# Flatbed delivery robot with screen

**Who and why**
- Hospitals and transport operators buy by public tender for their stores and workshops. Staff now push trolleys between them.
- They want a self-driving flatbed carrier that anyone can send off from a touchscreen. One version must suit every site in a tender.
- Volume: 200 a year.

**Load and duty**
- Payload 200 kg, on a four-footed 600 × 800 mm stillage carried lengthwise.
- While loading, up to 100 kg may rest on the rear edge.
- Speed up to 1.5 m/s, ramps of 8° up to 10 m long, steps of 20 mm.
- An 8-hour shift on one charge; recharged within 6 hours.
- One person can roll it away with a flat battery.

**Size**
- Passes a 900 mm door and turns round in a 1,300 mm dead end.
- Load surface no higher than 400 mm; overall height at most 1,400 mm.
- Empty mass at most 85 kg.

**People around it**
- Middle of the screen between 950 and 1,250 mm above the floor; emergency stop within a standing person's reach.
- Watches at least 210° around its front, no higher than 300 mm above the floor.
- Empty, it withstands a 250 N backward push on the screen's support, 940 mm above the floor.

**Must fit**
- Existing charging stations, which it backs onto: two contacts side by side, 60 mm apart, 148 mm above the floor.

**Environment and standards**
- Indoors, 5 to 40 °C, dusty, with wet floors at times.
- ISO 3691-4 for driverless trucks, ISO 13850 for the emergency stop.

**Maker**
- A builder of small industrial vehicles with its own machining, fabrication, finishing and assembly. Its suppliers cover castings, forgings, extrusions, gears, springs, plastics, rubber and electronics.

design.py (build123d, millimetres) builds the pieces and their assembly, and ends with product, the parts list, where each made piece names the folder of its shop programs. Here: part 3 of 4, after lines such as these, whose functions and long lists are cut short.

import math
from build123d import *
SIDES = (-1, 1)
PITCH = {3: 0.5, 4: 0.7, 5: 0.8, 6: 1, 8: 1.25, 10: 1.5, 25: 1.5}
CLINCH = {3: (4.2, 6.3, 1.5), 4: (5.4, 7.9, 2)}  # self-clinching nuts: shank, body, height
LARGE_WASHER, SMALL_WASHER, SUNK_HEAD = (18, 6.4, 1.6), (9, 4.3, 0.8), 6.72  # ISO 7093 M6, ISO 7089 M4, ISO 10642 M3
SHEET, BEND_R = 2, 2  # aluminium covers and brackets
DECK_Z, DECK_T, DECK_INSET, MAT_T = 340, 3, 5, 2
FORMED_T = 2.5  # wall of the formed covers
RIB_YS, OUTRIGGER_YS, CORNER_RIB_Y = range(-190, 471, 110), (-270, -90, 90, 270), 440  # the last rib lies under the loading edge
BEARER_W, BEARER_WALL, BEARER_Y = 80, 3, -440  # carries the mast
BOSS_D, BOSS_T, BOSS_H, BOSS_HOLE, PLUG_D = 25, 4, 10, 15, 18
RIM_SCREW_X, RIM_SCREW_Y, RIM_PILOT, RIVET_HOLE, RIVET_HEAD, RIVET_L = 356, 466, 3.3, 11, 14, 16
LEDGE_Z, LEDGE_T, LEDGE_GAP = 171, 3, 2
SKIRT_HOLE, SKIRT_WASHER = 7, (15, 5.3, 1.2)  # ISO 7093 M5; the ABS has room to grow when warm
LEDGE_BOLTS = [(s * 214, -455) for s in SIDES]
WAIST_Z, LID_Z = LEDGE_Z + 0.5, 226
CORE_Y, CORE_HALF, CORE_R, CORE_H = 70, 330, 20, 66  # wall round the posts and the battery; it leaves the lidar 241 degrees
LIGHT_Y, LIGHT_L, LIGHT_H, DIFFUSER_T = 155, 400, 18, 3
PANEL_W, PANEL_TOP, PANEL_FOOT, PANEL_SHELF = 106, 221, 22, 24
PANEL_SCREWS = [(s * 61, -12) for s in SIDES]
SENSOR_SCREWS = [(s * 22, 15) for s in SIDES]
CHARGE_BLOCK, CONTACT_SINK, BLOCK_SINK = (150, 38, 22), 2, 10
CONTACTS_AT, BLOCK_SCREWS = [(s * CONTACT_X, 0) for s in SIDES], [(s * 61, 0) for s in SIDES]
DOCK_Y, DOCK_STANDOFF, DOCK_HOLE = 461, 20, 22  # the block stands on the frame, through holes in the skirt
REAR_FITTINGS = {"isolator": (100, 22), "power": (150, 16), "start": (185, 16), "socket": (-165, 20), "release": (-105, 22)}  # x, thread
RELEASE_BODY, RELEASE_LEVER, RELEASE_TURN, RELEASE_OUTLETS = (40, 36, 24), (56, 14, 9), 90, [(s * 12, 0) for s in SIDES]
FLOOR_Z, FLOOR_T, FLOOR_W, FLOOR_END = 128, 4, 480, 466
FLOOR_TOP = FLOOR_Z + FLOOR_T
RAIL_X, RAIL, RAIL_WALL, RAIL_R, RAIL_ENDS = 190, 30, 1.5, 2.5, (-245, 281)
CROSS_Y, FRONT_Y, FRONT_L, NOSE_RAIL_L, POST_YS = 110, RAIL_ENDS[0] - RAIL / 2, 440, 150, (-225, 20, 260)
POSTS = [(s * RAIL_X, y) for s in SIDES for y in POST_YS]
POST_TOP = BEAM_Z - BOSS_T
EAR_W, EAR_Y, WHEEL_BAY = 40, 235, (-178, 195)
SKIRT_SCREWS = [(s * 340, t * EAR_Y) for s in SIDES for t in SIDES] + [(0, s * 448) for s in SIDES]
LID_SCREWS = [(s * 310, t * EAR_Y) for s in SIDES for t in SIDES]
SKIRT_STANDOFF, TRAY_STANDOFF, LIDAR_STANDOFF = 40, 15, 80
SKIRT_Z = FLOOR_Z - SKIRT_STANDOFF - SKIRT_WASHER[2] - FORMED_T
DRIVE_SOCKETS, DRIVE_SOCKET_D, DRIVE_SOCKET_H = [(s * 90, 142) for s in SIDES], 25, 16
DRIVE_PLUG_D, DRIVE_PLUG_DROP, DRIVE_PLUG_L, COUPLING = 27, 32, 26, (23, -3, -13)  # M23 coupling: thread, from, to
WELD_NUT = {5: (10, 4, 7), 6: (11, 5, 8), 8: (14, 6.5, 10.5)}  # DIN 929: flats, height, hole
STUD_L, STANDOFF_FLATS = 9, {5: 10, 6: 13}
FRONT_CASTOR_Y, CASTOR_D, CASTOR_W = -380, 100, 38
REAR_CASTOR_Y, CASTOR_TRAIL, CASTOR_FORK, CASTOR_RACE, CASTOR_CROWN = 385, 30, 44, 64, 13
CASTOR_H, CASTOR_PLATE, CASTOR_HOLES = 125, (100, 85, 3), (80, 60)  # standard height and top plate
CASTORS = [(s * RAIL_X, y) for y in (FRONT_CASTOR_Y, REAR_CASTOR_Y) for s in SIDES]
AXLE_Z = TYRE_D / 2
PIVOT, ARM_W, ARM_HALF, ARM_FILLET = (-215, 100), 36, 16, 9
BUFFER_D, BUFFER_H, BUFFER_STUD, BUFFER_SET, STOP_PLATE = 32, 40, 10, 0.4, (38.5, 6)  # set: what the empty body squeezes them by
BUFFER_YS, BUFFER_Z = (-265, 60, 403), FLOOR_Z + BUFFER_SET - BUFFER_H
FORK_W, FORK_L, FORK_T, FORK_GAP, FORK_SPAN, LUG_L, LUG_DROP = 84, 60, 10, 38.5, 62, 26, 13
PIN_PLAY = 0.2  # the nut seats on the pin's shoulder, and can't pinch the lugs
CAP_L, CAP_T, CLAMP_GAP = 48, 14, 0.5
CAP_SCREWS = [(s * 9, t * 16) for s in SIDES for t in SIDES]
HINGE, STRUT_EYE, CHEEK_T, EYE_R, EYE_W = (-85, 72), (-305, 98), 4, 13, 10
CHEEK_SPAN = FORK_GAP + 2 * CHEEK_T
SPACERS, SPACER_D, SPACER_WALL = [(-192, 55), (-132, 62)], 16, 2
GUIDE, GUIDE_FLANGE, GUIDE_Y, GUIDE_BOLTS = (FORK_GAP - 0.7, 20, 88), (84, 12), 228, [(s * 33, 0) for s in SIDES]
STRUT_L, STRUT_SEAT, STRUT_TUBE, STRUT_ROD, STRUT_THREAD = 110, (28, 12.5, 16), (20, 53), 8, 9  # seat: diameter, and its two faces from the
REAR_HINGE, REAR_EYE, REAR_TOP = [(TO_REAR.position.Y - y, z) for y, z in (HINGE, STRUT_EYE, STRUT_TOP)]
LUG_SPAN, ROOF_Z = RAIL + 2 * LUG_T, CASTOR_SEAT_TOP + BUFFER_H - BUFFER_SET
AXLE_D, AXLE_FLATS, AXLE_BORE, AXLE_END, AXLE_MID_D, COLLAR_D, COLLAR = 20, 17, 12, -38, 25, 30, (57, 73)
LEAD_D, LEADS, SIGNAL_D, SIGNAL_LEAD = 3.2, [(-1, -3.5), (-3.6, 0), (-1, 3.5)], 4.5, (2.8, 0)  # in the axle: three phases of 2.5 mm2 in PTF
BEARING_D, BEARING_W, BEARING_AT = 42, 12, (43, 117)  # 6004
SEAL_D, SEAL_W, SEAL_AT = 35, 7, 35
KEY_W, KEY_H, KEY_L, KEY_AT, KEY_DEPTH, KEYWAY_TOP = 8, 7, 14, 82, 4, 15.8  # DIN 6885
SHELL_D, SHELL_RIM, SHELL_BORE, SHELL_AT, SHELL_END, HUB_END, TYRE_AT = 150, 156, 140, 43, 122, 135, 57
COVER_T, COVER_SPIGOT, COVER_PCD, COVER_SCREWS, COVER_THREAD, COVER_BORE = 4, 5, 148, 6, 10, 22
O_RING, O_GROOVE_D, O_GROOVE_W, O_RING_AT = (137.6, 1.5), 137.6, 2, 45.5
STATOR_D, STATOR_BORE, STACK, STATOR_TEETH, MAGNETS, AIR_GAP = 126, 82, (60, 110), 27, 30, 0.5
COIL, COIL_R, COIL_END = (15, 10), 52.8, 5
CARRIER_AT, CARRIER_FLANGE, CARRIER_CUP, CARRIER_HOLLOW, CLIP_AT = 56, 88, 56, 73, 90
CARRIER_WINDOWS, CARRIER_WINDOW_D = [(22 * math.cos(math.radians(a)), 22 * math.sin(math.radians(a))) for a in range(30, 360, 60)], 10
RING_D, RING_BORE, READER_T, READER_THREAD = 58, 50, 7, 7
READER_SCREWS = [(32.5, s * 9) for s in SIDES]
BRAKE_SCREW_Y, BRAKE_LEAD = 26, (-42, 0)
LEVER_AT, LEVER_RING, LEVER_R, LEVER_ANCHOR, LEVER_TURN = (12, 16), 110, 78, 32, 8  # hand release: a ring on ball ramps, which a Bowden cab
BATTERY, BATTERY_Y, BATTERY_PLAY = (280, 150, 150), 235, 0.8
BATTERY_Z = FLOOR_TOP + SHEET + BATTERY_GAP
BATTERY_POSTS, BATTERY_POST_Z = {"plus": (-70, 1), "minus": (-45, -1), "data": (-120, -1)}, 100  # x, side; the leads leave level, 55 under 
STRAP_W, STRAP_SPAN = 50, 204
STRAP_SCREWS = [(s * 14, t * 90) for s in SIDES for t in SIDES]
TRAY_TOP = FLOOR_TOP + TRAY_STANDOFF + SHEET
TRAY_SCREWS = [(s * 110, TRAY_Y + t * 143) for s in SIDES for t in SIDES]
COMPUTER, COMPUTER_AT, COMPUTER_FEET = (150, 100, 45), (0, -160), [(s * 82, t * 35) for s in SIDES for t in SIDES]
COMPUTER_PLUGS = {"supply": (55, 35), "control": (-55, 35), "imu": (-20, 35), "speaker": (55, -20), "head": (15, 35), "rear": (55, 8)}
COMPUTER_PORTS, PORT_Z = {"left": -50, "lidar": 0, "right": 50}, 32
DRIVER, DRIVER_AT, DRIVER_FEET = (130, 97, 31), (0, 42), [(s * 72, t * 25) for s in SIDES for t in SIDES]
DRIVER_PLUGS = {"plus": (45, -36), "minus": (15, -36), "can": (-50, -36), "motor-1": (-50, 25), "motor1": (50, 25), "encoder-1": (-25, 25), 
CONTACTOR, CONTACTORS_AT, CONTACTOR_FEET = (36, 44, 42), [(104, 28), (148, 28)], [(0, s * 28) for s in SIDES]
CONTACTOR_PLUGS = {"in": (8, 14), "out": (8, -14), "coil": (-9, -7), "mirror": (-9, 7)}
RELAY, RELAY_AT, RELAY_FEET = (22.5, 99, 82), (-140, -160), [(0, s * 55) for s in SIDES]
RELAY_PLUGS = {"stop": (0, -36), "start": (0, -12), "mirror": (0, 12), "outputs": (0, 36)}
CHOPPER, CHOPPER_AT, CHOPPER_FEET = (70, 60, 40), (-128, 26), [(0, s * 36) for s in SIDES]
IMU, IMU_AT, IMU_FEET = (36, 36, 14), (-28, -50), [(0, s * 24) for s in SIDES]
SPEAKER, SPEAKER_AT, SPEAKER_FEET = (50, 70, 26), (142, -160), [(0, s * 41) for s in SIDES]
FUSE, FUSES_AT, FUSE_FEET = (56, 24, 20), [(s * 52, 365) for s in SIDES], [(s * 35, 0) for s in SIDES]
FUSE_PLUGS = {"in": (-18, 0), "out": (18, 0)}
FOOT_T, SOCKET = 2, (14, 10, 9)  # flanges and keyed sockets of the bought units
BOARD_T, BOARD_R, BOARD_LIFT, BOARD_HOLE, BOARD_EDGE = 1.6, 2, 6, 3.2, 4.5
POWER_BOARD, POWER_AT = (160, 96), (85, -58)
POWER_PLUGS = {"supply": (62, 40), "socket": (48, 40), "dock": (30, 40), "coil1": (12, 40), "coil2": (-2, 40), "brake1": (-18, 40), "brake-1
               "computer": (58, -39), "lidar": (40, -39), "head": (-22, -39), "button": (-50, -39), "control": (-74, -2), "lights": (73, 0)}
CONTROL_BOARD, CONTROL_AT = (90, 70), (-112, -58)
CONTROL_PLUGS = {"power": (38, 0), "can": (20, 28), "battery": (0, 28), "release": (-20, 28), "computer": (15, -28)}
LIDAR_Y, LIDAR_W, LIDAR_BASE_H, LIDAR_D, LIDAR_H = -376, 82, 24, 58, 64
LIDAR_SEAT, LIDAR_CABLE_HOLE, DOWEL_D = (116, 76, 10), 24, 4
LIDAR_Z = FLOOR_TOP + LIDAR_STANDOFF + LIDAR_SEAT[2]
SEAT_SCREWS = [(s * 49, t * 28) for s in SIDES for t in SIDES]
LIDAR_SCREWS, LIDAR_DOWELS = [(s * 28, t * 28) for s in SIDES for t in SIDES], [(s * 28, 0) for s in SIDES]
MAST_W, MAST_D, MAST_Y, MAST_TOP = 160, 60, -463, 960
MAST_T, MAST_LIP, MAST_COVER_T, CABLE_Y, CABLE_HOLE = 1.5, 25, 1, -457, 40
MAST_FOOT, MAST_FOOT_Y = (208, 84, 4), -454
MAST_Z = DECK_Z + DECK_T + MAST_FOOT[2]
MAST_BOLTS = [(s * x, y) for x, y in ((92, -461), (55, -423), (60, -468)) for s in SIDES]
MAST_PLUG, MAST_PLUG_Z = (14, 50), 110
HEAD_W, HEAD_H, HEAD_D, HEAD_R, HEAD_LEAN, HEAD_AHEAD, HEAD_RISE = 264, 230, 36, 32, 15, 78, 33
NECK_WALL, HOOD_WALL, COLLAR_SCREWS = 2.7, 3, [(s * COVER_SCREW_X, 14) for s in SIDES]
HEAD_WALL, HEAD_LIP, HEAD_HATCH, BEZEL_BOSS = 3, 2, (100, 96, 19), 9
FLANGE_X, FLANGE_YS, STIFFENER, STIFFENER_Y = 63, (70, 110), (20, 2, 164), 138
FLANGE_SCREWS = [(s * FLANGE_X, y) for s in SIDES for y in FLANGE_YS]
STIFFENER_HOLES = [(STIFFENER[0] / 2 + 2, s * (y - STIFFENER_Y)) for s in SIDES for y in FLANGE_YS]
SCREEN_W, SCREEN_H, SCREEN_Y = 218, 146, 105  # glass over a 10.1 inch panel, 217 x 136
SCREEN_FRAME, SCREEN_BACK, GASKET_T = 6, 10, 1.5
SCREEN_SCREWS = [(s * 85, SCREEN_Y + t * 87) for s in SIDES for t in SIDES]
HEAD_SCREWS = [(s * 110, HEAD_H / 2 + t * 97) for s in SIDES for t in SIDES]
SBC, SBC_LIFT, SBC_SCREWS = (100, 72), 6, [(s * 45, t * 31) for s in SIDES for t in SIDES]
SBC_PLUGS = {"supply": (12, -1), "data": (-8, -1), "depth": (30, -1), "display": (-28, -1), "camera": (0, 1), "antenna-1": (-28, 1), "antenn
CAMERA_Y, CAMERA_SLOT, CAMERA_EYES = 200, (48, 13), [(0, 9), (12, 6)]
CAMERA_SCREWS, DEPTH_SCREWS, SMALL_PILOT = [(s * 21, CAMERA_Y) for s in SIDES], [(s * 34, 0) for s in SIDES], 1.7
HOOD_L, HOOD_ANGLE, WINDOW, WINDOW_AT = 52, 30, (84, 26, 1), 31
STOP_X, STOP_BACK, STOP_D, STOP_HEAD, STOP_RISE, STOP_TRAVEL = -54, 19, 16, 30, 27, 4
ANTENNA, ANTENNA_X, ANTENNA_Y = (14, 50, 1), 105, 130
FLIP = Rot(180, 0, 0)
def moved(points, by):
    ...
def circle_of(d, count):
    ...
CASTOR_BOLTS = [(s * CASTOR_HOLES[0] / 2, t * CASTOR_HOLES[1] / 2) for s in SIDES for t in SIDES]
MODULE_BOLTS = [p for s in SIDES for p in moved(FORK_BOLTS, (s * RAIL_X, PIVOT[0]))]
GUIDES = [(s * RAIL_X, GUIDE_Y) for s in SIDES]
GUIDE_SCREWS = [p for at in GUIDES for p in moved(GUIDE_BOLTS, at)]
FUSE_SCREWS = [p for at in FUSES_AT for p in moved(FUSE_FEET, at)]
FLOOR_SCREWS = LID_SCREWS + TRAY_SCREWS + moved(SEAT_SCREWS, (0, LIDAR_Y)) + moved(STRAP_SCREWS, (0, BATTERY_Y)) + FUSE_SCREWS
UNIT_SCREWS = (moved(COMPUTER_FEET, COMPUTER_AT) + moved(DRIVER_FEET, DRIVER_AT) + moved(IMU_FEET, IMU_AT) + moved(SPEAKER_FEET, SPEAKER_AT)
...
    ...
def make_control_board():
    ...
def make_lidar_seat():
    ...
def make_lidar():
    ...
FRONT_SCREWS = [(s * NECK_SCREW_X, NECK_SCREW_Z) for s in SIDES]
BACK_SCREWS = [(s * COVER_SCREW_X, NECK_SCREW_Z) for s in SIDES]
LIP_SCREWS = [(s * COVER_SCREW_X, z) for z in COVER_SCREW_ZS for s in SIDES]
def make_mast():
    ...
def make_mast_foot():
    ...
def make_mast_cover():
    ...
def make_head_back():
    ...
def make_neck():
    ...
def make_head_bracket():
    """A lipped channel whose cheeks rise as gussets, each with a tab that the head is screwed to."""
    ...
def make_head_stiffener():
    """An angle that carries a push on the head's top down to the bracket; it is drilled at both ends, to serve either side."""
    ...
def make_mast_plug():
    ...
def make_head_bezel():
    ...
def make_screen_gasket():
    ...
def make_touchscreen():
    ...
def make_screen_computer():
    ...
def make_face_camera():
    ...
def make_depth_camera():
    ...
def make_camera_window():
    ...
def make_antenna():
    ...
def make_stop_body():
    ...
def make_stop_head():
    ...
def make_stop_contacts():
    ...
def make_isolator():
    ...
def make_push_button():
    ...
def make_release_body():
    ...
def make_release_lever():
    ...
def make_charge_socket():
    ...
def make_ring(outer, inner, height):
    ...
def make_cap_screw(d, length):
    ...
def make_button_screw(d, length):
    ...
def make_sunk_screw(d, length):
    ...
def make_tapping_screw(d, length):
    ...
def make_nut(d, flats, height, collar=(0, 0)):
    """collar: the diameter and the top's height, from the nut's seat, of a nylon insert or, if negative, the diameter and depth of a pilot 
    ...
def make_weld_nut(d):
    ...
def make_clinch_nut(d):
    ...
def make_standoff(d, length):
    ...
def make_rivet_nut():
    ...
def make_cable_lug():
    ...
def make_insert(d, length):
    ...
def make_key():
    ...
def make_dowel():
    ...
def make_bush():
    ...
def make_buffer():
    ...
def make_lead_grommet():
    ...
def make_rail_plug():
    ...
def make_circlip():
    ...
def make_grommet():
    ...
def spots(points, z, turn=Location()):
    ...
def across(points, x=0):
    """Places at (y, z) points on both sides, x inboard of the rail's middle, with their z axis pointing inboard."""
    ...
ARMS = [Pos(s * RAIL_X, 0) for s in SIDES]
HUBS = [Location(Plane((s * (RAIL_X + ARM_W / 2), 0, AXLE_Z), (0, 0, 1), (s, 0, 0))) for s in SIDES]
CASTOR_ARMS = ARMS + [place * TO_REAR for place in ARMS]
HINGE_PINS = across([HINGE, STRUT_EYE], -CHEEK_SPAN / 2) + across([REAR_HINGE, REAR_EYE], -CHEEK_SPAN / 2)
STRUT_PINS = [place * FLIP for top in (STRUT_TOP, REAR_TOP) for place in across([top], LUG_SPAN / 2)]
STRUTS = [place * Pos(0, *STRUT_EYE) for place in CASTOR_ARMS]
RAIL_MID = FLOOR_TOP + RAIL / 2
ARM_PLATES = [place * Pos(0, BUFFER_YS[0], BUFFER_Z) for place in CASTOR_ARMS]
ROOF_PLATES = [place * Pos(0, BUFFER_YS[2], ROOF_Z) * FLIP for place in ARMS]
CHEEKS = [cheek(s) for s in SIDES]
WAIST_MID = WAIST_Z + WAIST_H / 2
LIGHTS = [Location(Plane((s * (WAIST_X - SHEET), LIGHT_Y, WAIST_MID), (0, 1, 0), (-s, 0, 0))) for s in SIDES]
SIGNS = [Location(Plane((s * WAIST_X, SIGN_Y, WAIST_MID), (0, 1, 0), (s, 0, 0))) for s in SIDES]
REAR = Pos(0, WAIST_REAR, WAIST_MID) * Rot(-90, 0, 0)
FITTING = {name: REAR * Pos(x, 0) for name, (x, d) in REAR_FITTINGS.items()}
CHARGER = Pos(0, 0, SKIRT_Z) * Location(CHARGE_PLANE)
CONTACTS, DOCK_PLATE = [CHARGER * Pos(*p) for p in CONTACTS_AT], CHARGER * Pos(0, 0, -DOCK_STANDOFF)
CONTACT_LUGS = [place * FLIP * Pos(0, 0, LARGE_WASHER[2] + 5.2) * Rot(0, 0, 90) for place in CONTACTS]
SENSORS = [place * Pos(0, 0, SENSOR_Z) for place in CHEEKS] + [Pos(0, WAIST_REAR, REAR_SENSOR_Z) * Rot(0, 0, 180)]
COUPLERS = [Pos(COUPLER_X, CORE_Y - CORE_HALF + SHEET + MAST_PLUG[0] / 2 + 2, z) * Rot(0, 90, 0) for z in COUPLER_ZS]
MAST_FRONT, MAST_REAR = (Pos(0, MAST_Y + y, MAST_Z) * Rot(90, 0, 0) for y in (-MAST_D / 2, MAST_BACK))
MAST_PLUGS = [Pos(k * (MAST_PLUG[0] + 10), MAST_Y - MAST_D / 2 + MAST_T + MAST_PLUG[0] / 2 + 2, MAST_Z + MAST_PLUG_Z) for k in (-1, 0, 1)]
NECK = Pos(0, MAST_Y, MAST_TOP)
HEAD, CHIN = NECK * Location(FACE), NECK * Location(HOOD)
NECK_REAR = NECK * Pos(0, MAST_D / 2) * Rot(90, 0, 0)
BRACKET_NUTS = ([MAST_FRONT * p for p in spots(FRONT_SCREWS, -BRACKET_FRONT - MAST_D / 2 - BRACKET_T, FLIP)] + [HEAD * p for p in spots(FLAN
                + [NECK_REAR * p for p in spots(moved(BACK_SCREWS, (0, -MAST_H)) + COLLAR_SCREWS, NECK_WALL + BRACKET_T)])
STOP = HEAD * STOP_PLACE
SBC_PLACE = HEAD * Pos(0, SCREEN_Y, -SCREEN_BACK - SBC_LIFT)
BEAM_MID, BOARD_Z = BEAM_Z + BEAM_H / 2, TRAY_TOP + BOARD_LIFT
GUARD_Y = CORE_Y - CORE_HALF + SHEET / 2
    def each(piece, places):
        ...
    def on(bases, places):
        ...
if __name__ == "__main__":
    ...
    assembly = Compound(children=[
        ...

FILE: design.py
        *each(make_weld_nut(5), spots(FLOOR_SCREWS, FLOOR_Z, FLIP)),  # Floor nut
        *each(make_weld_nut(6), spots(LEDGE_BOLTS, FLOOR_Z, FLIP)),  # Ledge nut
        *each(make_grommet(), [Pos(0, CABLE_Y, DECK_Z - BEARER_WALL), Pos(0, BEARER_Y + BEARER_W / 2 - BEARER_WALL, BEAM_MID) * Rot(-90, 0, 0), Pos(0, GUARD_Y - BEARER_WALL / 2, BEAM_MID) * Rot(-90, 0, 0)]),  # Grommet
        *each(make_rail_plug(), [Pos(s * FRONT_L / 2, FRONT_Y, RAIL_MID) * Rot(0, 90 * s, 0) for s in SIDES] + [Pos(0, FRONT_Y - RAIL / 2 - NOSE_RAIL_L, RAIL_MID) * Rot(90, 0, 0)] + on(ARMS, [Pos(0, RAIL_ENDS[1], RAIL_MID) * Rot(-90, 0, 0)])),  # Rail plug
        *each(make_drive_socket(), spots(DRIVE_SOCKETS, FLOOR_Z)),  # Drive socket
        *each(make_nut(DRIVE_SOCKET_D, 29, 4), spots(DRIVE_SOCKETS, FLOOR_TOP)),  # Drive socket nut
        *each(make_drive_plug(), spots(DRIVE_SOCKETS, FLOOR_Z)),  # Drive plug
        *each(make_castor_plate(), spots(CASTORS, CASTOR_H)),  # Castor plate
        *each(make_castor_fork(), spots(CASTORS, CASTOR_H)),  # Castor fork
        *each(make_castor_wheel(), spots(moved(CASTORS, (0, CASTOR_TRAIL)), CASTOR_D / 2, Rot(0, 90, 0))),  # Castor wheel
        *each(make_cap_screw(8, 12), on(spots(CASTORS, CASTOR_H), spots(CASTOR_BOLTS, -CASTOR_PLATE[2], FLIP))),  # Castor bolt
        *each(make_pivot_fork(), on(ARMS, [Pos(0, *PIVOT)])),  # Pivot fork
        *each(make_cap_screw(8, 25), spots(MODULE_BOLTS, FLOOR_Z - FORK_T, FLIP)),  # Fork bolt
        *each(make_pivot_pin(), across([PIVOT], -FORK_SPAN / 2)),  # Pivot pin
        *each(make_ring(16, 8.4, 1.6), across([PIVOT], FORK_SPAN / 2 + PIN_PLAY)),  # Pivot washer
        *each(make_nut(8, 13, 6.8, (12, 9.2)), across([PIVOT], FORK_SPAN / 2 + PIN_PLAY + 1.6)),  # Pivot nut
        *each(make_buffer(), ARM_PLATES[:2] + ROOF_PLATES + on(ARMS, [Pos(0, BUFFER_YS[1], BUFFER_Z)])),  # Buffer
        *each(make_rocker(), ARMS),  # Rocker

        *each(make_bush(), on(ARMS, [Pos(0, y, z) * Rot(0, s * 90, 0) * Pos(0, 0, ARM_W / 2) for s in SIDES for y, z in ARM_BORES])),  # Pivot bush
        *each(make_arm_cheek(), on(CASTOR_ARMS, [Pos(s * (FORK_GAP + CHEEK_T) / 2, 0) for s in SIDES])),  # Arm cheek
        *each(make_arm_spacer(), on(CASTOR_ARMS, [Pos(-FORK_GAP / 2, y, z) * Rot(0, 90, 0) for y, z in SPACERS])),  # Arm spacer
        *each(make_castor_seat(), on(CASTOR_ARMS, [Pos(0, FRONT_CASTOR_Y, CASTOR_H)])),  # Castor seat
        *each(make_hinge_pin(), HINGE_PINS),  # Hinge pin
        *each(make_ring(16, 8.4, 1.6), on(HINGE_PINS, [Pos(0, 0, CHEEK_SPAN + PIN_PLAY)])),  # Hinge washer
        *each(make_nut(8, 13, 6.8, (12, 9.2)), on(HINGE_PINS, [Pos(0, 0, CHEEK_SPAN + PIN_PLAY + 1.6)])),  # Hinge nut
        *each(make_strut_pin(), STRUT_PINS),  # Strut pin
        *each(make_ring(16, 8.4, 1.6), on(STRUT_PINS, [Pos(0, 0, LUG_SPAN + PIN_PLAY)])),  # Strut washer
        *each(make_nut(8, 13, 6.8, (12, 9.2)), on(STRUT_PINS, [Pos(0, 0, LUG_SPAN + PIN_PLAY + 1.6)])),  # Strut nut
        *each(make_damper_body(), STRUTS),  # Damper body
        *each(make_damper_rod(), STRUTS),  # Damper rod
        *each(make_strut_eye(), STRUTS),  # Strut eye
        *each(make_strut_spring(), on(STRUTS, [Pos(0, 0, STRUT_SEAT[2])])),  # Strut spring
        *each(make_arm_guide(), spots(GUIDES, FLOOR_Z)),  # Arm guide
        *each(make_ring(*LARGE_WASHER), spots(GUIDE_SCREWS, FLOOR_Z - GUIDE_FLANGE[1], FLIP)),  # Guide washer
        *each(make_cap_screw(6, 25), spots(GUIDE_SCREWS, FLOOR_Z - GUIDE_FLANGE[1] - LARGE_WASHER[2], FLIP)),  # Guide screw
        *each(make_axle_cap(), on(ARMS, [Pos(0, 0, AXLE_Z - AXLE_FLATS / 2)])),  # Axle cap
        *each(make_cap_screw(6, 25), on(ARMS, spots(CAP_SCREWS, AXLE_Z - AXLE_FLATS / 2 - CAP_T, FLIP))),  # Clamp screw
        *each(make_lead_grommet(), across([(BRAKE_LEAD[0], AXLE_Z + BRAKE_LEAD[1])], ARM_W / 2)),  # Lead grommet
        *each(make_lead_seal(), HUBS),  # Lead seal
        *each(make_axle(), HUBS),  # Axle
        *each(make_key(), on(HUBS, [Pos(AXLE_MID_D / 2 - KEY_DEPTH, 0, KEY_AT)])),  # Key
        *each(make_stator_carrier(), HUBS),  # Stator carrier
        *each(make_circlip(), on(HUBS, [Pos(0, 0, CLIP_AT + 0.05)])),  # Circlip
        *each(make_stator(), HUBS),  # Stator
        *each(make_encoder_reader(), HUBS),  # Encoder reader
        *each(make_cap_screw(3, 10), on(HUBS, spots(READER_SCREWS, CARRIER_AT - 4, FLIP))),  # Reader screw
        *each(make_ring(27, AXLE_D, BEARING_W), on(HUBS, [Pos(0, 0, z) for z in BEARING_AT])),  # Bearing inner ring
        *each(make_ring(BEARING_D, 27.1, BEARING_W), on(HUBS, [Pos(0, 0, z) for z in BEARING_AT])),  # Bearing outer ring
        *each(make_hub_shell(), HUBS),  # Hub shell
        *each(make_magnet_ring(), HUBS),  # Magnet ring
        *each(make_tyre(), HUBS),  # Tyre
        *each(make_hub_cover(), HUBS),  # Hub cover
        *each(make_shaft_seal(), on(HUBS, [Pos(0, 0, SEAL_AT)])),  # Shaft seal
        *each(make_o_ring(), on(HUBS, [Pos(0, 0, O_RING_AT)])),  # O-ring
        *each(make_ring(RING_D, RING_BORE, 6), on(HUBS, [Pos(0, 0, SHELL_AT + COVER_SPIGOT)])),  # Encoder ring
        *each(make_cap_screw(4, 12), on(HUBS, spots(circle_of(COVER_PCD, COVER_SCREWS), SHELL_AT - COVER_T, FLIP))),  # Hub screw
        *each(make_brake_body(), HUBS),  # Brake body
        *each(make_brake_disc(), HUBS),  # Brake disc
        *each(make_brake_lever(), HUBS),  # Brake lever
        *each(make_cap_screw(6, 45), on(HUBS, spots([(0, s * BRAKE_SCREW_Y) for s in SIDES], -ARM_W, FLIP))),  # Brake screw
        Pos(0, BATTERY_Y, FLOOR_TOP) * make_battery_tray(),  # Battery tray-1
        Pos(0, BATTERY_Y, FLOOR_TOP + SHEET) * make_battery_pad(),  # Battery pad-1
        Pos(0, BATTERY_Y, BATTERY_Z) * make_battery(),  # Battery-1
        Pos(0, BATTERY_Y, FLOOR_TOP + SHEET) * make_battery_strap(),  # Battery strap-1
        *each(make_button_screw(5, 12), spots(moved(STRAP_SCREWS, (0, BATTERY_Y)), FLOOR_TOP + 2 * SHEET)),  # Strap screw
        Pos(*FUSES_AT[0], FLOOR_TOP) * cased_unit(FUSE, FUSE_FEET, FUSE_PLUGS.values(), 5),  # Main fuse-1
        Pos(*FUSES_AT[1], FLOOR_TOP) * cased_unit(FUSE, FUSE_FEET, FUSE_PLUGS.values(), 5),  # Branch fuse-1
        *each(make_button_screw(5, 10), spots(FUSE_SCREWS, FLOOR_TOP + FOOT_T)),  # Fuse screw
        *each(make_standoff(5, TRAY_STANDOFF), spots(TRAY_SCREWS, FLOOR_TOP)),  # Tray standoff
        Pos(0, 0, TRAY_TOP) * make_electronics_tray(),  # Electronics tray-1
        *each(make_button_screw(5, 10), spots(TRAY_SCREWS, TRAY_TOP)),  # Tray screw
        *each(make_clinch_nut(4), spots(UNIT_SCREWS, TRAY_TOP - SHEET, FLIP)),  # Tray nut
        *each(make_ring(CLINCH[3][0], 3, BOARD_LIFT + SHEET), spots(BOARD_SCREWS, TRAY_TOP - SHEET)),  # Board standoff
        Pos(*COMPUTER_AT, TRAY_TOP) * make_computer(),  # Computer-1
        Pos(*DRIVER_AT, TRAY_TOP) * make_motor_driver(),  # Motor driver-1
        *each(cased_unit(CONTACTOR, CONTACTOR_FEET, CONTACTOR_PLUGS.values()), spots(CONTACTORS_AT, TRAY_TOP)),  # Contactor
        Pos(*RELAY_AT, TRAY_TOP) * cased_unit(RELAY, RELAY_FEET, RELAY_PLUGS.values()),  # Safety relay-1
        Pos(*CHOPPER_AT, TRAY_TOP) * cased_unit(CHOPPER, CHOPPER_FEET, [(0, 0)]),  # Brake chopper-1
        Pos(*IMU_AT, TRAY_TOP) * cased_unit(IMU, IMU_FEET, [(0, 0)]),  # Inertial unit-1
        Pos(*SPEAKER_AT, TRAY_TOP) * make_speaker(),  # Speaker-1
        *each(make_button_screw(4, 8), spots(UNIT_SCREWS, TRAY_TOP + FOOT_T)),  # Unit screw
        Pos(*POWER_AT, BOARD_Z) * make_power_board(),  # Power board-1
        Pos(*CONTROL_AT, BOARD_Z) * make_control_board(),  # Control board-1
        *each(make_button_screw(3, 6), spots(BOARD_SCREWS, BOARD_Z + BOARD_T)),  # Board screw
        *each(make_standoff(5, LIDAR_STANDOFF), spots(moved(SEAT_SCREWS, (0, LIDAR_Y)), FLOOR_TOP)),  # Lidar standoff
        Pos(0, LIDAR_Y, LIDAR_Z) * make_lidar_seat(),  # Lidar seat-1
        *each(make_dowel(), spots(moved(LIDAR_DOWELS, (0, LIDAR_Y)), LIDAR_Z - 8)),  # Lidar dowel
        Pos(0, LIDAR_Y, LIDAR_Z) * make_lidar(),  # Lidar-1
        *each(make_cap_screw(4, 16), spots(moved(LIDAR_SCREWS, (0, LIDAR_Y)), LIDAR_Z - LIDAR_SEAT[2], FLIP)),  # Lidar screw
        *each(make_button_screw(5, 20), spots(moved(SEAT_SCREWS, (0, LIDAR_Y)), LIDAR_Z)),  # Seat screw
        *each(make_standoff(5, SKIRT_STANDOFF), spots(SKIRT_SCREWS, FLOOR_Z, FLIP)),  # Skirt standoff
        Pos(0, 0, SKIRT_Z) * make_skirt(),  # Skirt-1
        *each(make_ring(*SKIRT_WASHER), spots(SKIRT_SCREWS, SKIRT_Z, FLIP) + spots(SKIRT_SCREWS, SKIRT_Z + FORMED_T)),  # Skirt washer
        *each(make_button_screw(5, 12), spots(SKIRT_SCREWS, SKIRT_Z - SKIRT_WASHER[2], FLIP)),  # Skirt screw
        *each(make_standoff(6, DOCK_STANDOFF), on([DOCK_PLATE], spots(BLOCK_SCREWS, 0))),  # Dock standoff
        CHARGER * make_charging_block(),  # Charging block-1
        *each(make_ring(*LARGE_WASHER), on([CHARGER], spots(BLOCK_SCREWS, CHARGE_BLOCK[2] - BLOCK_SINK))),  # Block washer
        *each(make_button_screw(6, 20), on([CHARGER], spots(BLOCK_SCREWS, CHARGE_BLOCK[2] - BLOCK_SINK + LARGE_WASHER[2]))),  # Block screw
        *each(make_charging_contact(), on(CONTACTS, [Pos(0, 0, CHARGE_BLOCK[2] - CONTACT_SINK)])),  # Charging contact
        *each(make_ring(*LARGE_WASHER), on(CONTACTS, [FLIP])),  # Contact washer
        *each(make_nut(6, 10, 5.2), on(CONTACTS, [FLIP * Pos(0, 0, LARGE_WASHER[2])])),  # Contact nut
        *each(make_cable_lug(), CONTACT_LUGS),  # Cable lug
        *each(make_nut(6, 10, 5.2, (9, 7)), on(CONTACT_LUGS, [Pos(0, 0, 1)])),  # Lug nut
        *each(make_standoff(6, LEDGE_Z - FLOOR_TOP), spots(LEDGE_BOLTS, FLOOR_TOP)),  # Ledge standoff
        Pos(0, 0, LEDGE_Z) * make_ledge(),  # Ledge-1
        *each(make_ring(*LARGE_WASHER), spots(LEDGE_BOLTS, LEDGE_Z + LEDGE_T)),  # Ledge washer
        *each(make_button_screw(6, 12), spots(LEDGE_BOLTS, LEDGE_Z + LEDGE_T + LARGE_WASHER[2])),  # Ledge bolt
        CHEEKS[0] * Pos(0, 0, LEDGE_Z) * make_left_sensor_panel(),  # Left sensor panel-1
        CHEEKS[1] * Pos(0, 0, LEDGE_Z) * make_right_sensor_panel(),  # Right sensor panel-1
        *each(make_clinch_nut(3), on(CHEEKS, spots(PANEL_SCREWS, LEDGE_Z - SHEET, FLIP))),  # Panel nut
        *each(make_button_screw(3, 8), on(CHEEKS, spots(PANEL_SCREWS, LEDGE_Z + LEDGE_T))),  # Panel screw
        *each(make_low_sensor(), SENSORS),  # Low sensor
        *each(make_button_screw(3, 8), on(CHEEKS, spots(SENSOR_SCREWS, PANEL_TOP)) + spots(REAR_SENSOR_SCREWS, LID_Z + SHEET)),  # Sensor screw
        *each(make_standoff(5, LID_Z - FLOOR_TOP), spots(LID_SCREWS, FLOOR_TOP)),  # Waist standoff
        Pos(0, 0, WAIST_Z) * make_waist_front(),  # Waist front-1
        *each(make_waist_side(), [Pos(0, 0, WAIST_MID) * Rot(0, a, 0) for a in (180, 0)]),  # Waist side
        REAR * make_rear_panel(),  # Rear panel-1
        Pos(0, 0, LID_Z) * make_waist_lid(),  # Waist lid-1
        *each(make_core_wall(), [Pos(0, CORE_Y, LID_Z + SHEET) * Rot(0, 0, a) for a in (180, 0)]),  # Core wall
        *each(make_button_screw(5, 10), spots(LID_SCREWS, LID_Z + SHEET)),  # Waist screw
        *each(make_light_diffuser(), LIGHTS),  # Light diffuser
        *each(make_light_bar(), on(LIGHTS, [Pos(0, 0, DIFFUSER_T)])),  # Light bar
        *each(make_edge_sign(), SIGNS),  # Edge sign
        FITTING["isolator"] * make_isolator(),  # Isolator-1
        FITTING["isolator"] * make_nut(REAR_FITTINGS["isolator"][1], 27, 4),  # Isolator nut-1
        FITTING["start"] * make_push_button(),  # Start button-1
        FITTING["power"] * make_push_button(),  # Power button-1
        *each(make_nut(REAR_FITTINGS["start"][1], 19, 3), on([FITTING["start"], FITTING["power"]], [Pos(0, 0, -SHEET) * FLIP])),  # Start nut
        FITTING["release"] * make_release_body(),  # Release body-1
        FITTING["release"] * make_release_lever(),  # Release lever-1
        FITTING["release"] * make_nut(REAR_FITTINGS["release"][1], 27, 4),  # Release nut-1
        FITTING["socket"] * make_charge_socket(),  # Charge socket-1
        FITTING["socket"] * Pos(0, 0, -SHEET) * FLIP * make_nut(REAR_FITTINGS["socket"][1], 23, 3),  # Socket nut-1
        Pos(0, 0, DECK_Z) * make_deck_plate(),  # Deck plate-1
        *each(make_deck_beam(), [Pos(s * RAIL_X, 0, BEAM_MID) for s in SIDES]),  # Deck beam
        *each(make_deck_rib(), [Pos(0, y, BEAM_MID) for y in RIB_YS]),  # Deck rib
        *each(make_outrigger(), [Rot(0, 0, a) * Pos(OUTRIGGER_X, y, BEAM_MID) for a in (180, 0) for y in OUTRIGGER_YS]),  # Outrigger
        *each(make_corner_rib(), [Pos(0, 0, BEAM_MID) * Rot(0, 0, a) * Rot(b, 0, 0) * Pos(OUTRIGGER_X, CORNER_RIB_Y) for a in (180, 0) for b in (180, 0)]),  # Corner rib
        *each(make_edge_strip(), [Pos(0, 0, DECK_Z) * Rot(0, 0, a) for a in (180, 0)]),  # Edge strip
        Pos(0, BEARER_Y, BEAM_MID) * make_mast_bearer(),  # Mast bearer-1
        Pos(0, GUARD_Y, BEAM_MID) * make_deck_guard(),  # Deck guard-1
        *each(make_deck_boss(), spots(POSTS, POST_TOP)),  # Deck boss
        *each(make_rivet_nut(), spots(MAST_BOLTS, DECK_Z + DECK_T)),  # Rivet nut
        *each(make_cap_screw(8, 25), spots(POSTS, POST_TOP + BOSS_H)),  # Deck screw
        Pos(0, 0, RIM_Z) * make_deck_rim(),  # Deck rim-1
        *each(make_tapping_screw(4.2, 13), spots(RIM_SCREWS, RIM_Z, FLIP)),  # Rim screw
        Pos(0, 0, DECK_Z + DECK_T) * make_mat(),  # Mat-1
        *each(make_deck_plug(), spots(POSTS, DECK_Z + DECK_T)),  # Deck plug
        Pos(0, MAST_FOOT_Y, DECK_Z + DECK_T) * make_mast_foot(),  # Mast foot-1
        Pos(0, MAST_Y, MAST_Z) * make_mast(),  # Mast-1
        *each(make_button_screw(8, 20), spots(MAST_BOLTS, MAST_Z)),  # Mast bolt
        *each(make_clinch_nut(4), on([MAST_REAR], spots(LIP_SCREWS, MAST_T))),  # Mast nut
        *each(make_mast_plug(), MAST_PLUGS),  # Mast plug
        *each(make_mast_plug(), COUPLERS),  # Deck coupler
        MAST_REAR * make_mast_cover(),  # Mast cover-1
        *each(make_button_screw(4, 8), on([MAST_REAR], spots(LIP_SCREWS + BACK_SCREWS, -MAST_COVER_T, FLIP))),  # Cover screw
        *each(make_button_screw(4, 8), on([MAST_FRONT], spots(FRONT_SCREWS, 0))),  # Neck screw
        NECK * make_neck(),  # Neck-1
        NECK * make_head_bracket(),  # Head bracket-1
        *each(make_clinch_nut(4), BRACKET_NUTS),  # Bracket nut
        *each(make_ring(*SMALL_WASHER), on([NECK_REAR], spots(COLLAR_SCREWS, 0, FLIP))),  # Collar washer
        *each(make_button_screw(4, 10), on([NECK_REAR], spots(COLLAR_SCREWS, -SMALL_WASHER[2], FLIP))),  # Collar screw
        HEAD * make_head_back(),  # Head back-1
        *each(make_head_stiffener(), [HEAD * Pos(s * (FLANGE_X + STIFFENER_HOLES[0][0]), STIFFENER_Y, HEAD_WALL - HEAD_D) * Rot(0, 0, 90 + 90 * s) for s in SIDES]),  # Head stiffener
        *each(make_button_screw(4, 10), on([HEAD], spots(FLANGE_SCREWS, HEAD_WALL + STIFFENER[1] - HEAD_D))),  # Flange screw
        HEAD * make_head_bezel(),  # Head bezel-1
        *each(make_insert(3, 5), on([HEAD], spots(HEAD_SCREWS + SCREEN_SCREWS, -BEZEL_BOSS, FLIP))),  # Bezel insert
        *each(make_button_screw(3, 8), on([HEAD], spots(HEAD_SCREWS, -BEZEL_BOSS - HEAD_WALL, FLIP))),  # Head screw
        HEAD * Pos(0, SCREEN_Y, -HEAD_WALL) * make_screen_gasket(),  # Screen gasket-1
        HEAD * Pos(0, SCREEN_Y) * make_touchscreen(),  # Touchscreen-1
        *each(make_button_screw(3, 6), on([HEAD], spots(SCREEN_SCREWS, -SCREEN_BACK, FLIP))),  # Screen screw
        SBC_PLACE * make_screen_computer(),  # Screen computer-1
        *each(make_button_screw(3, 6), on([SBC_PLACE], spots(SBC_SCREWS, -BOARD_T, FLIP))),  # Computer screw
        HEAD * Pos(0, CAMERA_Y) * make_face_camera(),  # Face camera-1
        *each(make_tapping_screw(2.2, 6.5), on([HEAD], spots(CAMERA_SCREWS, -BEZEL_BOSS - BOARD_T, FLIP))),  # Camera screw
        CHIN * make_depth_camera(),  # Depth camera-1
        *each(make_sunk_screw(3, 8), on([CHIN], spots(DEPTH_SCREWS, -WINDOW[2]))),  # Hood screw
        CHIN * make_camera_window(),  # Camera window-1
        *each(make_antenna(), [HEAD * Pos(s * ANTENNA_X, ANTENNA_Y, HEAD_WALL - HEAD_D) for s in SIDES]),  # Antenna
        STOP * make_stop_body(),  # Stop button body-1
        STOP * make_stop_head(),  # Stop button head-1
        STOP * Pos(0, 0, -HEAD_WALL - 4) * make_ring(STOP_D + 4, STOP_D, 4),  # Stop button nut-1
        STOP * make_stop_contacts(),  # Stop button contacts-1
    ])

    def some(name, last, first=1):
        return [f"{name}-{n}" for n in range(first, last + 1)]

    def of_side(k, *names, count=1):
        """The copies that belong to the left (k = 1) or the right (k = 2) side, or to one of the four corners."""
        return [copy for name in names for copy in some(name, k * count, (k - 1) * count + 1)]

    def made(material, finish, *names):
        return {name: {"folder": name.lower().replace(" ", "_"), "material": material, "finish": finish} for name in names}

    def standard(size, *names):
        bright = {"finish": "zinc steel"} if size.startswith("ISO7380") else {}  # button heads show on the covers
        return {name: {"bought": size, **bright} for name in names}

    def bought(what, material, finish, grams, threads=()):
        return {"bought": what, "material": material, "finish": finish, "grams": grams, "threads": list(threads)}

    def threads(d, z0, z1, at=((0, 0),), male=False):
        return [{"male": male, "d": d, "pitch": PITCH.get(d, 1), "from": [x, y, z0], "to": [x, y, z1]} for x, y in at]

    def standoff(d, length):
        return bought(f"hexagon standoff M{d} x {length}, {STANDOFF_FLATS[d]} across flats, male-female", "aluminium 6061-T6", "aluminium", round(0.0023 * STANDOFF_FLATS[d] ** 2 * length, 1),
                      threads(d, 0, -STUD_L, male=True) + threads(d, length, length - 11))

    def put(copies, way, travel=30):
        return {"put": [copies] if isinstance(copies, str) else copies, "from": list(way), "travel": travel}

    def group(name, first, *steps):
        return {"group": name, "steps": [{"put": [first]}, *steps]}

    def at(place, *point):
        return (place * Pos(*point)).position

    def cable(d, colour, *corners, start="chassis", end=()):
        """A cable along straight runs with round corners; start and end: the bodies that its first corner and its last ones move with."""
        bodies = [start] + ["chassis"] * (len(corners) - len(end) - 1) + list(end)
        corners = [Vector(c) for c in corners]
        runs = [b - a for a, b in zip(corners, corners[1:])]
        room = [run.length * (0.9 if k in (0, len(runs) - 1) else 0.48) for k, run in enumerate(runs)]
        way = [(0, corners[0], runs[0])]
        for k, (a, b) in enumerate(zip(runs, runs[1:]), 1):
            back = min(5 * d * math.tan(math.radians(a.get_angle(b) / 2)) + d, room[k - 1], room[k])
            way += [(k, corners[k] - a.normalized() * back, a), (k, corners[k] + b.normalized() * back, b)]
        way.append((len(runs), corners[-1], runs[-1]))
        return {"d": d, "finish": f"{colour} plastic", "through": [[bodies[k], list(p), list(t.normalized())] for k, p, t in way]}

    def arch(a, b, z):
        return a, (a[0], a[1], z), (b[0], b[1], z), b

    def rise(a, z):
        return a, (a[0], a[1], z)

    def sockets(plugs, place, z):
        return {name: (x + place[0], y + place[1], z) for name, (x, y) in plugs.items()}

    UP, DOWN, AHEAD, BEHIND = (0, 0, 1), (0, 0, -1), (0, -1, 0), (0, 1, 0)
    DRIVES = [(1, -1, "left"), (2, 1, "right")]
    CORNERS = ["front left", "front right", "rear left", "rear right"]
    NUTS_ABOVE = some("Frame nut", len(MODULE_BOLTS)) + some("Guide nut", len(GUIDE_SCREWS)) + some("Skirt nut", len(SKIRT_SCREWS))
    NUTS_BELOW = some("Floor nut", len(FLOOR_SCREWS)) + some("Ledge nut", len(LEDGE_BOLTS))
    WHITE, SILVER, BLACK = "#f2f2f2 paint", "#d4d5d7 paint", "black paint"
    MOTOR = "frameless outer-rotor brushless motor 140 x 50, stator 126, 27 slots, 30 poles, 24 V 250 W, 12 N m, Hall sensors and thermistor"
    CASTOR = "black AGV swivel castor with double ball race, polyurethane wheel 100 x 38, 150 kg"
    BRAKE = "spring-applied hub brake 24 N m, 24 V 24 W, square drive 32, 126 x 30, with hand release and sealing band"
    RELEASE = "quarter-turn lever for two Bowden cables, latching past centre, with microswitch"
    DAMPER = "hydraulic coil-over damper, 91 to 125 between spherical eyes of 12, stroke 34, 1000 N s/m"
    STOP_BUTTON = "emergency stop switch with coned 30 mm mushroom, 16 mm, 2 NC"

    battery = {name: (x, BATTERY_Y + side * (BATTERY[1] / 2 + SOCKET[2]), BATTERY_Z + BATTERY_POST_Z) for name, (x, side) in BATTERY_POSTS.items()}
    fuse, branch = (sockets(FUSE_PLUGS, place, FLOOR_TOP + FUSE[2] + SOCKET[2]) for place in FUSES_AT)
    relay = sockets(RELAY_PLUGS, RELAY_AT, TRAY_TOP + RELAY[2] + SOCKET[2])
    computer = sockets(COMPUTER_PLUGS, COMPUTER_AT, TRAY_TOP + COMPUTER[2] + SOCKET[2])
    driver = sockets(DRIVER_PLUGS, DRIVER_AT, TRAY_TOP + DRIVER[2] + SOCKET[2])
    second, first = (sockets(CONTACTOR_PLUGS, place, TRAY_TOP + CONTACTOR[2] + SOCKET[2]) for place in CONTACTORS_AT)

    power, control = sockets(POWER_PLUGS, POWER_AT, BOARD_Z + BOARD_T), sockets(CONTROL_PLUGS, CONTROL_AT, BOARD_Z + BOARD_T)
    port = {name: (x, COMPUTER_AT[1] - COMPUTER[1] / 2 - 6, TRAY_TOP + PORT_Z) for name, x in COMPUTER_PORTS.items()}
    sbc_edge = {name: (at(SBC_PLACE, x, edge * SBC[1] / 2, -5), at(SBC_PLACE, x, edge * (SBC[1] / 2 + 12), -5)) for name, (x, edge) in SBC_PLUGS.items()}
    sbc_back = {name: (at(SBC_PLACE, x, 5 - SBC[1] / 2, -47), at(SBC_PLACE, x, 5 - SBC[1] / 2, -9)) for name, (x, edge) in SBC_PLUGS.items()}

    def from_battery(name, to):
        return battery[name], *rise(to, BATTERY_Z + BATTERY_POST_Z)[::-1]

    def past_battery(x, z):
        return [(x, BATTERY_Y + s * STRAP_SPAN / 2, z) for s in SIDES]

    def into(place, depth, x=0):
        return at(place, x, 0, -depth - 40), at(place, x, 0, -depth)

    def up_the_mast(d, colour, start, k, *to_the_head, beside=0):
        """Three cables, which meet at a coupler in the core wall and a plug behind the mast's cover. The middle one stays with the deck, and has a loop of 250 to spare."""
        x, plug, coupler = 6 * (k - 1) + beside, MAST_PLUGS[k] * Pos(beside, 0), COUPLERS[2 - k] * Pos(beside, 0)
        start, *to_the_head = [tuple(Vector(point) + (beside, 0, 0)) for point in (start, *to_the_head)]
        turn = at(coupler, 0, 0, MAST_PLUG[1] + 40)
        return (cable(d, colour, *rise(start, turn.Z), *into(coupler, 0)),
                cable(d, colour, at(coupler, 0, 0, MAST_PLUG[1]), turn, (turn.X, -150, turn.Z), (x, -150, turn.Z), (x, -225, turn.Z), (x, -225, BEAM_MID), (x, CABLE_Y, BEAM_MID),
                      (x, CABLE_Y, MAST_Z + 25), *into(plug, 0)),
                cable(d, colour, at(plug, 0, 0, MAST_PLUG[1]), at(plug, 0, 0, MAST_PLUG[1] + 40), (x, CABLE_Y, MAST_TOP), *to_the_head))

    def drive_cables(k, s, side):
        """From the driver and the power board to the socket in the floor, from its plug into the hub, and the brake's Bowden cable."""
        hub, arm, (x, y) = HUBS[k - 1], f"{side} arm", DRIVE_SOCKETS[k - 1]
        slot, window, coil, lever = sum(COLLAR) / 2, CARRIER_WINDOWS[0], STACK[1] + 3.5, sum(LEVER_AT) / 2

        def halves(d, colour, source, height, lead, *inside):
            end = at(hub, *lead, AXLE_END - 5)
            beside, above = max(end.Y, -7), lead[0]
            return [cable(d, colour, *arch(source, (x + s * beside, y + above, FLOOR_Z + DRIVE_SOCKET_H), height)),
                    cable(d, colour, (x + s * beside, y - DRIVE_PLUG_L, FLOOR_Z - DRIVE_PLUG_DROP + above), (x + s * beside, end.Y, end.Z), *[at(hub, *p) for p in inside], end=[arm] * len(inside))]

        cables = halves(SIGNAL_D, "grey", driver[f"encoder{s}"], 222, SIGNAL_LEAD, (*SIGNAL_LEAD, slot - 16), (*SIGNAL_LEAD, slot - 4), (COLLAR_D / 2, 0, slot - 4), (23, 0, slot - 5))
        for (u, v), colour in zip(LEADS, ("yellow", "green", "blue")):
            through = (window[0] + u + 2, window[1] + v / 2)
            cables += halves(LEAD_D, colour, tuple(Vector(driver[f"motor{s}"]) + (v, 0, 0)), 215, (u, v),
                             (u, v, slot - 18), (u, v / 2, slot - u), (through[0], v / 2, slot - u), (*through, slot - u), (*through, coil - 10), (*through, coil), (COIL_R - COIL[0] / 2, v, coil))
        brake_lead = (BRAKE_LEAD[1], -s * BRAKE_LEAD[0])
        cables += halves(4, "black", power[f"brake{s}"], 245, brake_lead, (*brake_lead, 0))
        outlet, nipple = FITTING["release"] * Pos(*RELEASE_OUTLETS[k - 1]), at(hub, LEVER_R, 0, lever)
        return cables + [cable(5, "black", at(outlet, 0, 0, -13), *into(outlet, SHEET + RELEASE_BODY[2])[::-1], (nipple.X, BUFFER_YS[2] + 10, WAIST_MID + 4 + 4 * s), (nipple.X, REAR_TOP[0] + 40, 188),
                               (nipple.X, EAR_Y, 188), nipple + (0, 100, 0), nipple + (0, LEVER_ANCHOR, 0), nipple,
                               start="release lever", end=[arm, arm, f"{side} brake lever"])]

    def pin_order(name, n, s):
        return put(f"{name} pin-{n}", (s, 0, 0), 80), put(f"{name} washer-{n}", (-s, 0, 0)), put(f"{name} nut-{n}", (-s, 0, 0))

    def corner_order(k):
        """A castor's arm is welded and gets its castor; its strut is built and hung in the frame."""
        corner, place = CORNERS[k - 1], CASTOR_ARMS[k - 1]
        return [group(f"{corner} arm", f"Arm cheek-{2 * k - 1}", put(of_side(k, "Arm spacer", count=2) + [f"Stop plate-{k}"], place.x_axis.direction), put(f"Arm cheek-{2 * k}", place.x_axis.direction),
                      put(f"Castor seat-{k}", -place.y_axis.direction, 60), put(of_side(k, "Castor plate", "Castor fork", "Castor wheel"), DOWN, 140), put(of_side(k, "Castor bolt", count=4), DOWN),
                      *[put(f"Buffer-{k}", UP)] * (k <= 2)),
                {"group": f"{corner} strut", "steps": [{"put": of_side(k, "Damper body", "Damper rod")}, put(f"Strut spring-{k}", DOWN, 90), put(f"Strut eye-{k}", DOWN)]},
                put(f"@{corner} strut", DOWN, 130), *pin_order("Strut", k, SIDES[k % 2])]

    def drive_order(k, s, side):
        out, inward = (s, 0, 0), (-s, 0, 0)
        inner, outer = ([f"Bearing inner ring-{n}", f"Bearing outer ring-{n}"] for n in (2 * k - 1, 2 * k))
        return [
            group(f"{side} stator", f"Axle-{k}", put(f"Key-{k}", UP), put(f"Stator carrier-{k}", out, 90), put(f"Circlip-{k}", out, 50), put(f"Stator-{k}", out, 90), put(f"Encoder reader-{k}", inward), put(of_side(k, "Reader screw", count=2), inward),
                  put(f"Lead seal-{k}", inward)),
            group(f"{side} shell", f"Hub shell-{k}", put(outer, inward, 100), put(f"Magnet ring-{k}", inward, 80), put(f"Tyre-{k}", out, 90)),
            group(f"{side} cover", f"Hub cover-{k}", put(f"Shaft seal-{k}", out), put(inner, out), put(f"Encoder ring-{k}", out), put(f"O-ring-{k}", out)),
            # Axle and shell are held in line in a fixture, whose screw lets the magnets down over the stator
            group(f"{side} hub", f"@{side} stator", put(f"@{side} cover", inward, 110), put(f"@{side} shell", out, 100), put(of_side(k, "Hub screw", count=COVER_SCREWS), inward),
                  put(of_side(k, "Brake body", "Brake disc", "Brake lever"), inward, 80)),
            *corner_order(k), *corner_order(k + 2),
            group(f"{side} drive", f"Rocker-{k}", put(of_side(2 * k - 1, "Pivot bush", count=3), (-1, 0, 0)), put(of_side(2 * k, "Pivot bush", count=3), (1, 0, 0)), put(f"Lead grommet-{k}", inward), put(f"Buffer-{k + 4}", UP),
                  put(f"Pivot fork-{k}", UP, 50), *pin_order("Pivot", k, s),
                  put(f"@front {side} arm", DOWN, 110), *pin_order("Hinge", 2 * k - 1, s), put(f"@rear {side} arm", BEHIND, 60), *pin_order("Hinge", 2 * k + 3, s),
                  put(f"@{side} hub", out, 50), put(f"Axle cap-{k}", DOWN, 80), put(of_side(k, "Clamp screw", count=4), DOWN, 90), put(of_side(k, "Brake screw", count=2), inward, 60)),
            put(f"Arm guide-{k}", DOWN, 60), *[put(of_side(k, name, count=2), DOWN, 100) for name in ("Guide washer", "Guide screw")],
            put(f"@{side} drive", DOWN, 200), put(of_side(k, "Fork bolt", count=4), DOWN, 90), *pin_order("Hinge", 2 * k, s), *pin_order("Hinge", 2 * k + 4, s), put(f"Drive plug-{k}", DOWN)]

    def drive_joins(k):
        return [[f"Stator carrier-{k}", f"Axle-{k}", "press"], [f"Stator-{k}", f"Stator carrier-{k}", "glue"], [f"Magnet ring-{k}", f"Hub shell-{k}", "glue"], [f"Tyre-{k}", f"Hub shell-{k}", "glue"],
                [f"Encoder ring-{k}", f"Hub cover-{k}", "glue"], [f"Shaft seal-{k}", f"Hub cover-{k}", "press"], [f"Lead seal-{k}", f"Axle-{k}", "press"], [f"Lead grommet-{k}", f"Rocker-{k}", "press"],
                [f"Bearing outer ring-{2 * k - 1}", f"Hub cover-{k}", "press"], [f"Bearing outer ring-{2 * k}", f"Hub shell-{k}", "press"], *joined(of_side(k, "Pivot bush", count=6), f"Rocker-{k}", "press"),
                *[[plate, other, "weld"] for n in (k, k + 2) for plate in of_side(n, "Arm cheek", count=2) for other in of_side(n, "Arm spacer", count=2) + of_side(n, "Stop plate", "Castor seat")],
                *joined(of_side(k, "Strut lug", count=2), "Front member-1", "weld"), [f"Splash wall-{k}", f"Rail-{k}", "weld"],
                *[[lug, other, "weld"] for lug in of_side(k, "Rear lug", count=2) for other in (f"Rail-{k}", "Floor plate-1", f"Stop plate-{k + 4}")]]

    def joined(copies, to, how):
        return [[copy, other, how] for copy, other in zip(copies, [to] * len(copies) if isinstance(to, str) else to)]

    product = {
        "name": "Flatbed delivery robot with screen mast",
        "yearly": 200,
        "pieces": {
            **made("structural steel S355", BLACK, "Floor plate", "Strut lug", "Rear lug", "Stop plate", "Dock plate", "Arm cheek", "Castor seat"),
            **made("mild steel S235", BLACK, "Rail", "Cross member", "Front member", "Nose rail", "Post", "Post cap", "Arm spacer", "Ballast bar"),
            **made("steel DC01", BLACK, "Splash wall"),
            **made("spring steel", BLACK, "Strut spring"),
            **made("mild steel S235", WHITE, "Mast foot"),
            **made("steel DC01", WHITE, "Mast"),
            **made("structural steel S355", "zinc steel", "Head bracket", "Battery strap"),
            **made("alloy steel 42CrMo4", "blackened steel", "Axle", "Pivot pin", "Hinge pin", "Strut pin"),
            **made("aluminium 6061-T6", "black anodised aluminium", "Pivot fork", "Rocker", "Axle cap", "Hub shell", "Hub cover", "Lidar seat"),
            **made("aluminium 6061-T6", "aluminium", "Stator carrier", "Deck plate", "Deck boss", "Deck beam", "Deck rib", "Outrigger", "Corner rib", "Edge strip", "Mast bearer", "Deck guard", "Head stiffener"),
            **made("aluminium 5052-H32", "aluminium", "Battery tray", "Electronics tray"),
            **made("aluminium 5052-H32", WHITE, "Ledge", "Waist front", "Waist side", "Rear panel", "Waist lid", "Core wall", "Left sensor panel", "Right sensor panel", "Mast cover"),
            **made("ABS", SILVER, "Skirt", "Deck rim"),
            **made("ABS", "#f2f2f2 plastic", "Neck", "Head back", "Head bezel"),
            **made("acetal (POM)", "black plastic", "Charging block", "Arm guide"),
            **made("brass C360", "nickel", "Charging contact"),
            **made("acrylic", "#1c1c1e plastic", "Camera window"),
            **made("acrylic", "#bff4f4 plastic", "Light diffuser"),
            **made("rubber NBR", "black rubber", "Mat"),
            **made("foam", "black foam", "Battery pad", "Screen gasket"),
            **made("FR4", "green plastic", "Power board", "Control board"),
            **standard("ISO4762 M8x12", "Castor bolt"), **standard("ISO7380 M6x20", "Block screw"), **standard("ISO7040 M6", "Lug nut"),
            **standard("ISO4762 M8x25", "Fork bolt", "Deck screw"),
            **standard("ISO4762 M6x25 8.8", "Clamp screw"), **standard("ISO4762 M6x25", "Guide screw"), **standard("ISO4762 M6x45", "Brake screw"),
            **standard("ISO4762 M4x12", "Hub screw"), **standard("ISO4762 M4x16", "Lidar screw"), **standard("ISO4762 M3x10", "Reader screw"),
            **standard("ISO7380 M8x20", "Mast bolt"), **standard("ISO7380 M6x12", "Ledge bolt"), **standard("ISO7380 M5x20", "Seat screw"),
            **standard("ISO7380 M5x10", "Fuse screw", "Tray screw", "Waist screw"), **standard("ISO7380 M5x12", "Strap screw", "Skirt screw"),
            **standard("ISO7380 M4x8", "Unit screw", "Cover screw", "Neck screw"), **standard("ISO7380 M4x10", "Flange screw", "Collar screw"), **standard("ISO7089 M4", "Collar washer"),
            **standard("ISO7380 M3x8", "Panel screw", "Sensor screw", "Head screw"), **standard("ISO7380 M3x6", "Board screw", "Screen screw", "Computer screw"),
            **standard("TAPPING 4.2x13", "Rim screw"), **standard("TAPPING 2.2x6.5", "Camera screw"), **standard("ISO10642 M3x8", "Hood screw"),
            **standard("ISO7040 M8", "Pivot nut", "Hinge nut", "Strut nut"), **standard("ISO7089 M8", "Pivot washer", "Hinge washer", "Strut washer"), **standard("ISO4032 M6", "Contact nut"),
            **standard("CLINCH M4", "Tray nut", "Mast nut", "Bracket nut"), **standard("CLINCH M3", "Panel nut"), **standard("STANDOFF M3x8", "Board standoff"),
            **standard("INSERT M3x5", "Bezel insert"), **standard("ISO2338 4x12", "Lidar dowel"),
            **standard("BEARING 6004", "Bearing inner ring", "Bearing outer ring"), **standard("ORING 137.6x1.5", "O-ring"),
            **{name: bought(f"hexagon weld nut DIN 929 M{d}, unplated", "mild steel S235", BLACK, grams, threads(d, WELD_NUT[d][1], -0.8))
               for name, d, grams in (("Frame nut", 8, 6), ("Guide nut", 6, 3), ("Dock nut", 6, 3), ("Ledge nut", 6, 3), ("Floor nut", 5, 2), ("Skirt nut", 5, 2))},
            "Lead seal": bought("multi-hole sealing insert 13 x 12, for three 3.2 mm leads and one of 4.5", "rubber FKM", "black rubber", 2),
            "Rivet nut": bought("rivet nut M8, countersunk head 14, knurled, grip 4.5 to 6.5", "mild steel S235", "zinc steel", 6, threads(8, 0, -RIVET_L)),
            **{name: bought("large washer ISO 7093 M6", "stainless steel 304", "stainless steel", 3) for name in ("Ledge washer", "Contact washer", "Block washer", "Guide washer")},
            "Skirt washer": bought("large washer ISO 7093 M5", "stainless steel 304", "stainless steel", 1.5),
            "Key": bought("parallel key DIN 6885 A 8 x 7 x 14", "steel C45", "steel", 5),
            "Pivot bush": bought("flanged composite bush 12 x 14 x 12, PTFE-lined", "bronze", "bronze", 5),
            "Shaft seal": bought("shaft seal 20 x 35 x 7, NBR", "rubber NBR", "black rubber", 7),
            "Grommet": bought("rubber grommet 32 x 26 x 3", "rubber", "black rubber", 3),
            "Lead grommet": bought("flanged rubber grommet for a 6.6 mm hole, bore 4.5", "rubber EPDM", "black rubber", 0.5),
            "Rail plug": bought("ribbed end plug for square tube 30 x 30 x 1.5", "LDPE", "black plastic", 6),
            "Circlip": {**bought("retaining ring DIN 471 for a 25 mm shaft", "spring steel", "blackened steel", 2), "flexible": True},
            "Deck plug": bought("rubber blanking plug for a 15 mm hole", "rubber EPDM", "black rubber", 2),
            "Buffer": bought("cellular polyurethane buffer 32 x 40, 60 N/mm to 12 mm and rising to 28 mm of travel, one stud M8 x 10", "TPU", "black rubber", 34, threads(8, 0, -BUFFER_STUD, male=True)),
            "Damper body": bought(DAMPER, "mild steel S235", BLACK, 131),
            "Damper rod": bought(DAMPER, "hardened shaft steel", "chrome", 43, threads(STRUT_ROD, STRUT_SHOULDER, STRUT_SHOULDER - STRUT_THREAD, male=True)),
            "Strut eye": bought("damper eye 12 x 38 with spring seat and spherical bearing, M8", "mild steel S235", BLACK, 76, threads(STRUT_ROD, STRUT_SHOULDER, STRUT_SHOULDER - STRUT_THREAD - 2)),
            "Drive socket": bought("keyed hybrid motor socket M23, 30 A, with brake and signal poles, for an M25 hole", "zinc", "nickel", 60,
                                   threads(DRIVE_SOCKET_D, 0, DRIVE_SOCKET_H, male=True) + threads(*COUPLING, male=True)),
            "Drive socket nut": bought("panel nut M25 x 1.5", "brass C360", "nickel", 8, threads(DRIVE_SOCKET_D, 0, 4)),
            "Drive plug": bought("keyed hybrid motor plug M23, 30 A, angled, with cable clamp", "zinc", "nickel", 110, threads(COUPLING[0], COUPLING[1], COUPLING[2] - 1)),
            "Cable lug": bought("angled ring terminal M6 for 2.5 mm2", "copper", "tin", 2),
            "Tray standoff": standoff(5, TRAY_STANDOFF), "Lidar standoff": standoff(5, LIDAR_STANDOFF), "Skirt standoff": standoff(5, SKIRT_STANDOFF),
            "Waist standoff": standoff(5, LID_Z - FLOOR_TOP), "Ledge standoff": standoff(6, LEDGE_Z - FLOOR_TOP), "Dock standoff": standoff(6, DOCK_STANDOFF),
            "Castor plate": bought(CASTOR, "zinc steel", BLACK, 295), "Castor fork": bought(CASTOR, "zinc steel", BLACK, 304), "Castor wheel": bought(CASTOR, "TPU", "black rubber", 225),
            "Stator": bought(MOTOR, "electrical steel M270-35A", "copper", 2300),
            "Magnet ring": bought(MOTOR, "mild steel S235", "nickel", 1000),
            "Tyre": bought("solid rubber tyre band 170 x 62, bore 150", "rubber NR", "black rubber", 345),
            "Encoder ring": bought("magnetic encoder ring 58 x 50 x 6, 64 poles", "mild steel S235", "blackened steel", 26),
            "Encoder reader": bought("magnetic encoder reader 5 V, 16384 steps", "PBT-GF30", "black plastic", 5),
            "Brake body": bought(BRAKE, "mild steel S235", "blackened steel", 1650, threads(6, 0, 12, [(0, s * BRAKE_SCREW_Y) for s in SIDES])),
            "Brake disc": bought(BRAKE, "phenolic laminate", "dark grey plastic", 80),
            "Brake lever": bought(BRAKE, "mild steel S235", "blackened steel", 100),
            "Release body": bought(RELEASE, "zinc", BLACK, 130, threads(22, -SHEET, 7, male=True)), "Release lever": bought(RELEASE, "zinc", "#e0b000 paint", 55),
            "Battery": bought("LiFePO4 battery pack 25.6 V 40 Ah, with 60 A protection board (BMS), thermistor and RS485", "ABS", "#2456a6 plastic", 8800),
            "Main fuse": bought("MIDI fuse holder with 60 A 58 V fuse", "PA6-GF30", "black plastic", 45),
            "Branch fuse": bought("blade fuse holder with stud terminals and 15 A 58 V fuse", "PA6-GF30", "black plastic", 40),
            "Contactor": bought("DC contactor 80 A with mirror contact, coil 24 V 2 W", "PBT-GF30", "dark grey plastic", 130),
            "Safety relay": bought("safety relay 24 V 2 W, two channels with cross-fault detection, monitored reset, 3 NO 6 A", "PA6", "#e0b000 plastic", 180),
            "Brake chopper": bought("brake chopper 31 V with 1.5 ohm resistor for 6 kJ and thermal cut-out", "aluminium 6063-T6", "aluminium", 300),
            "Motor driver": bought("dual hub servo driver 24 V, 2 x 20 A, 30 A peak, inrush limiter, thermistor inputs, CAN", "aluminium 6063-T6", "black anodised aluminium", 420),
            "Computer": bought("fanless navigation computer 12 V 15 W", "aluminium 6063-T6", "aluminium", 680),
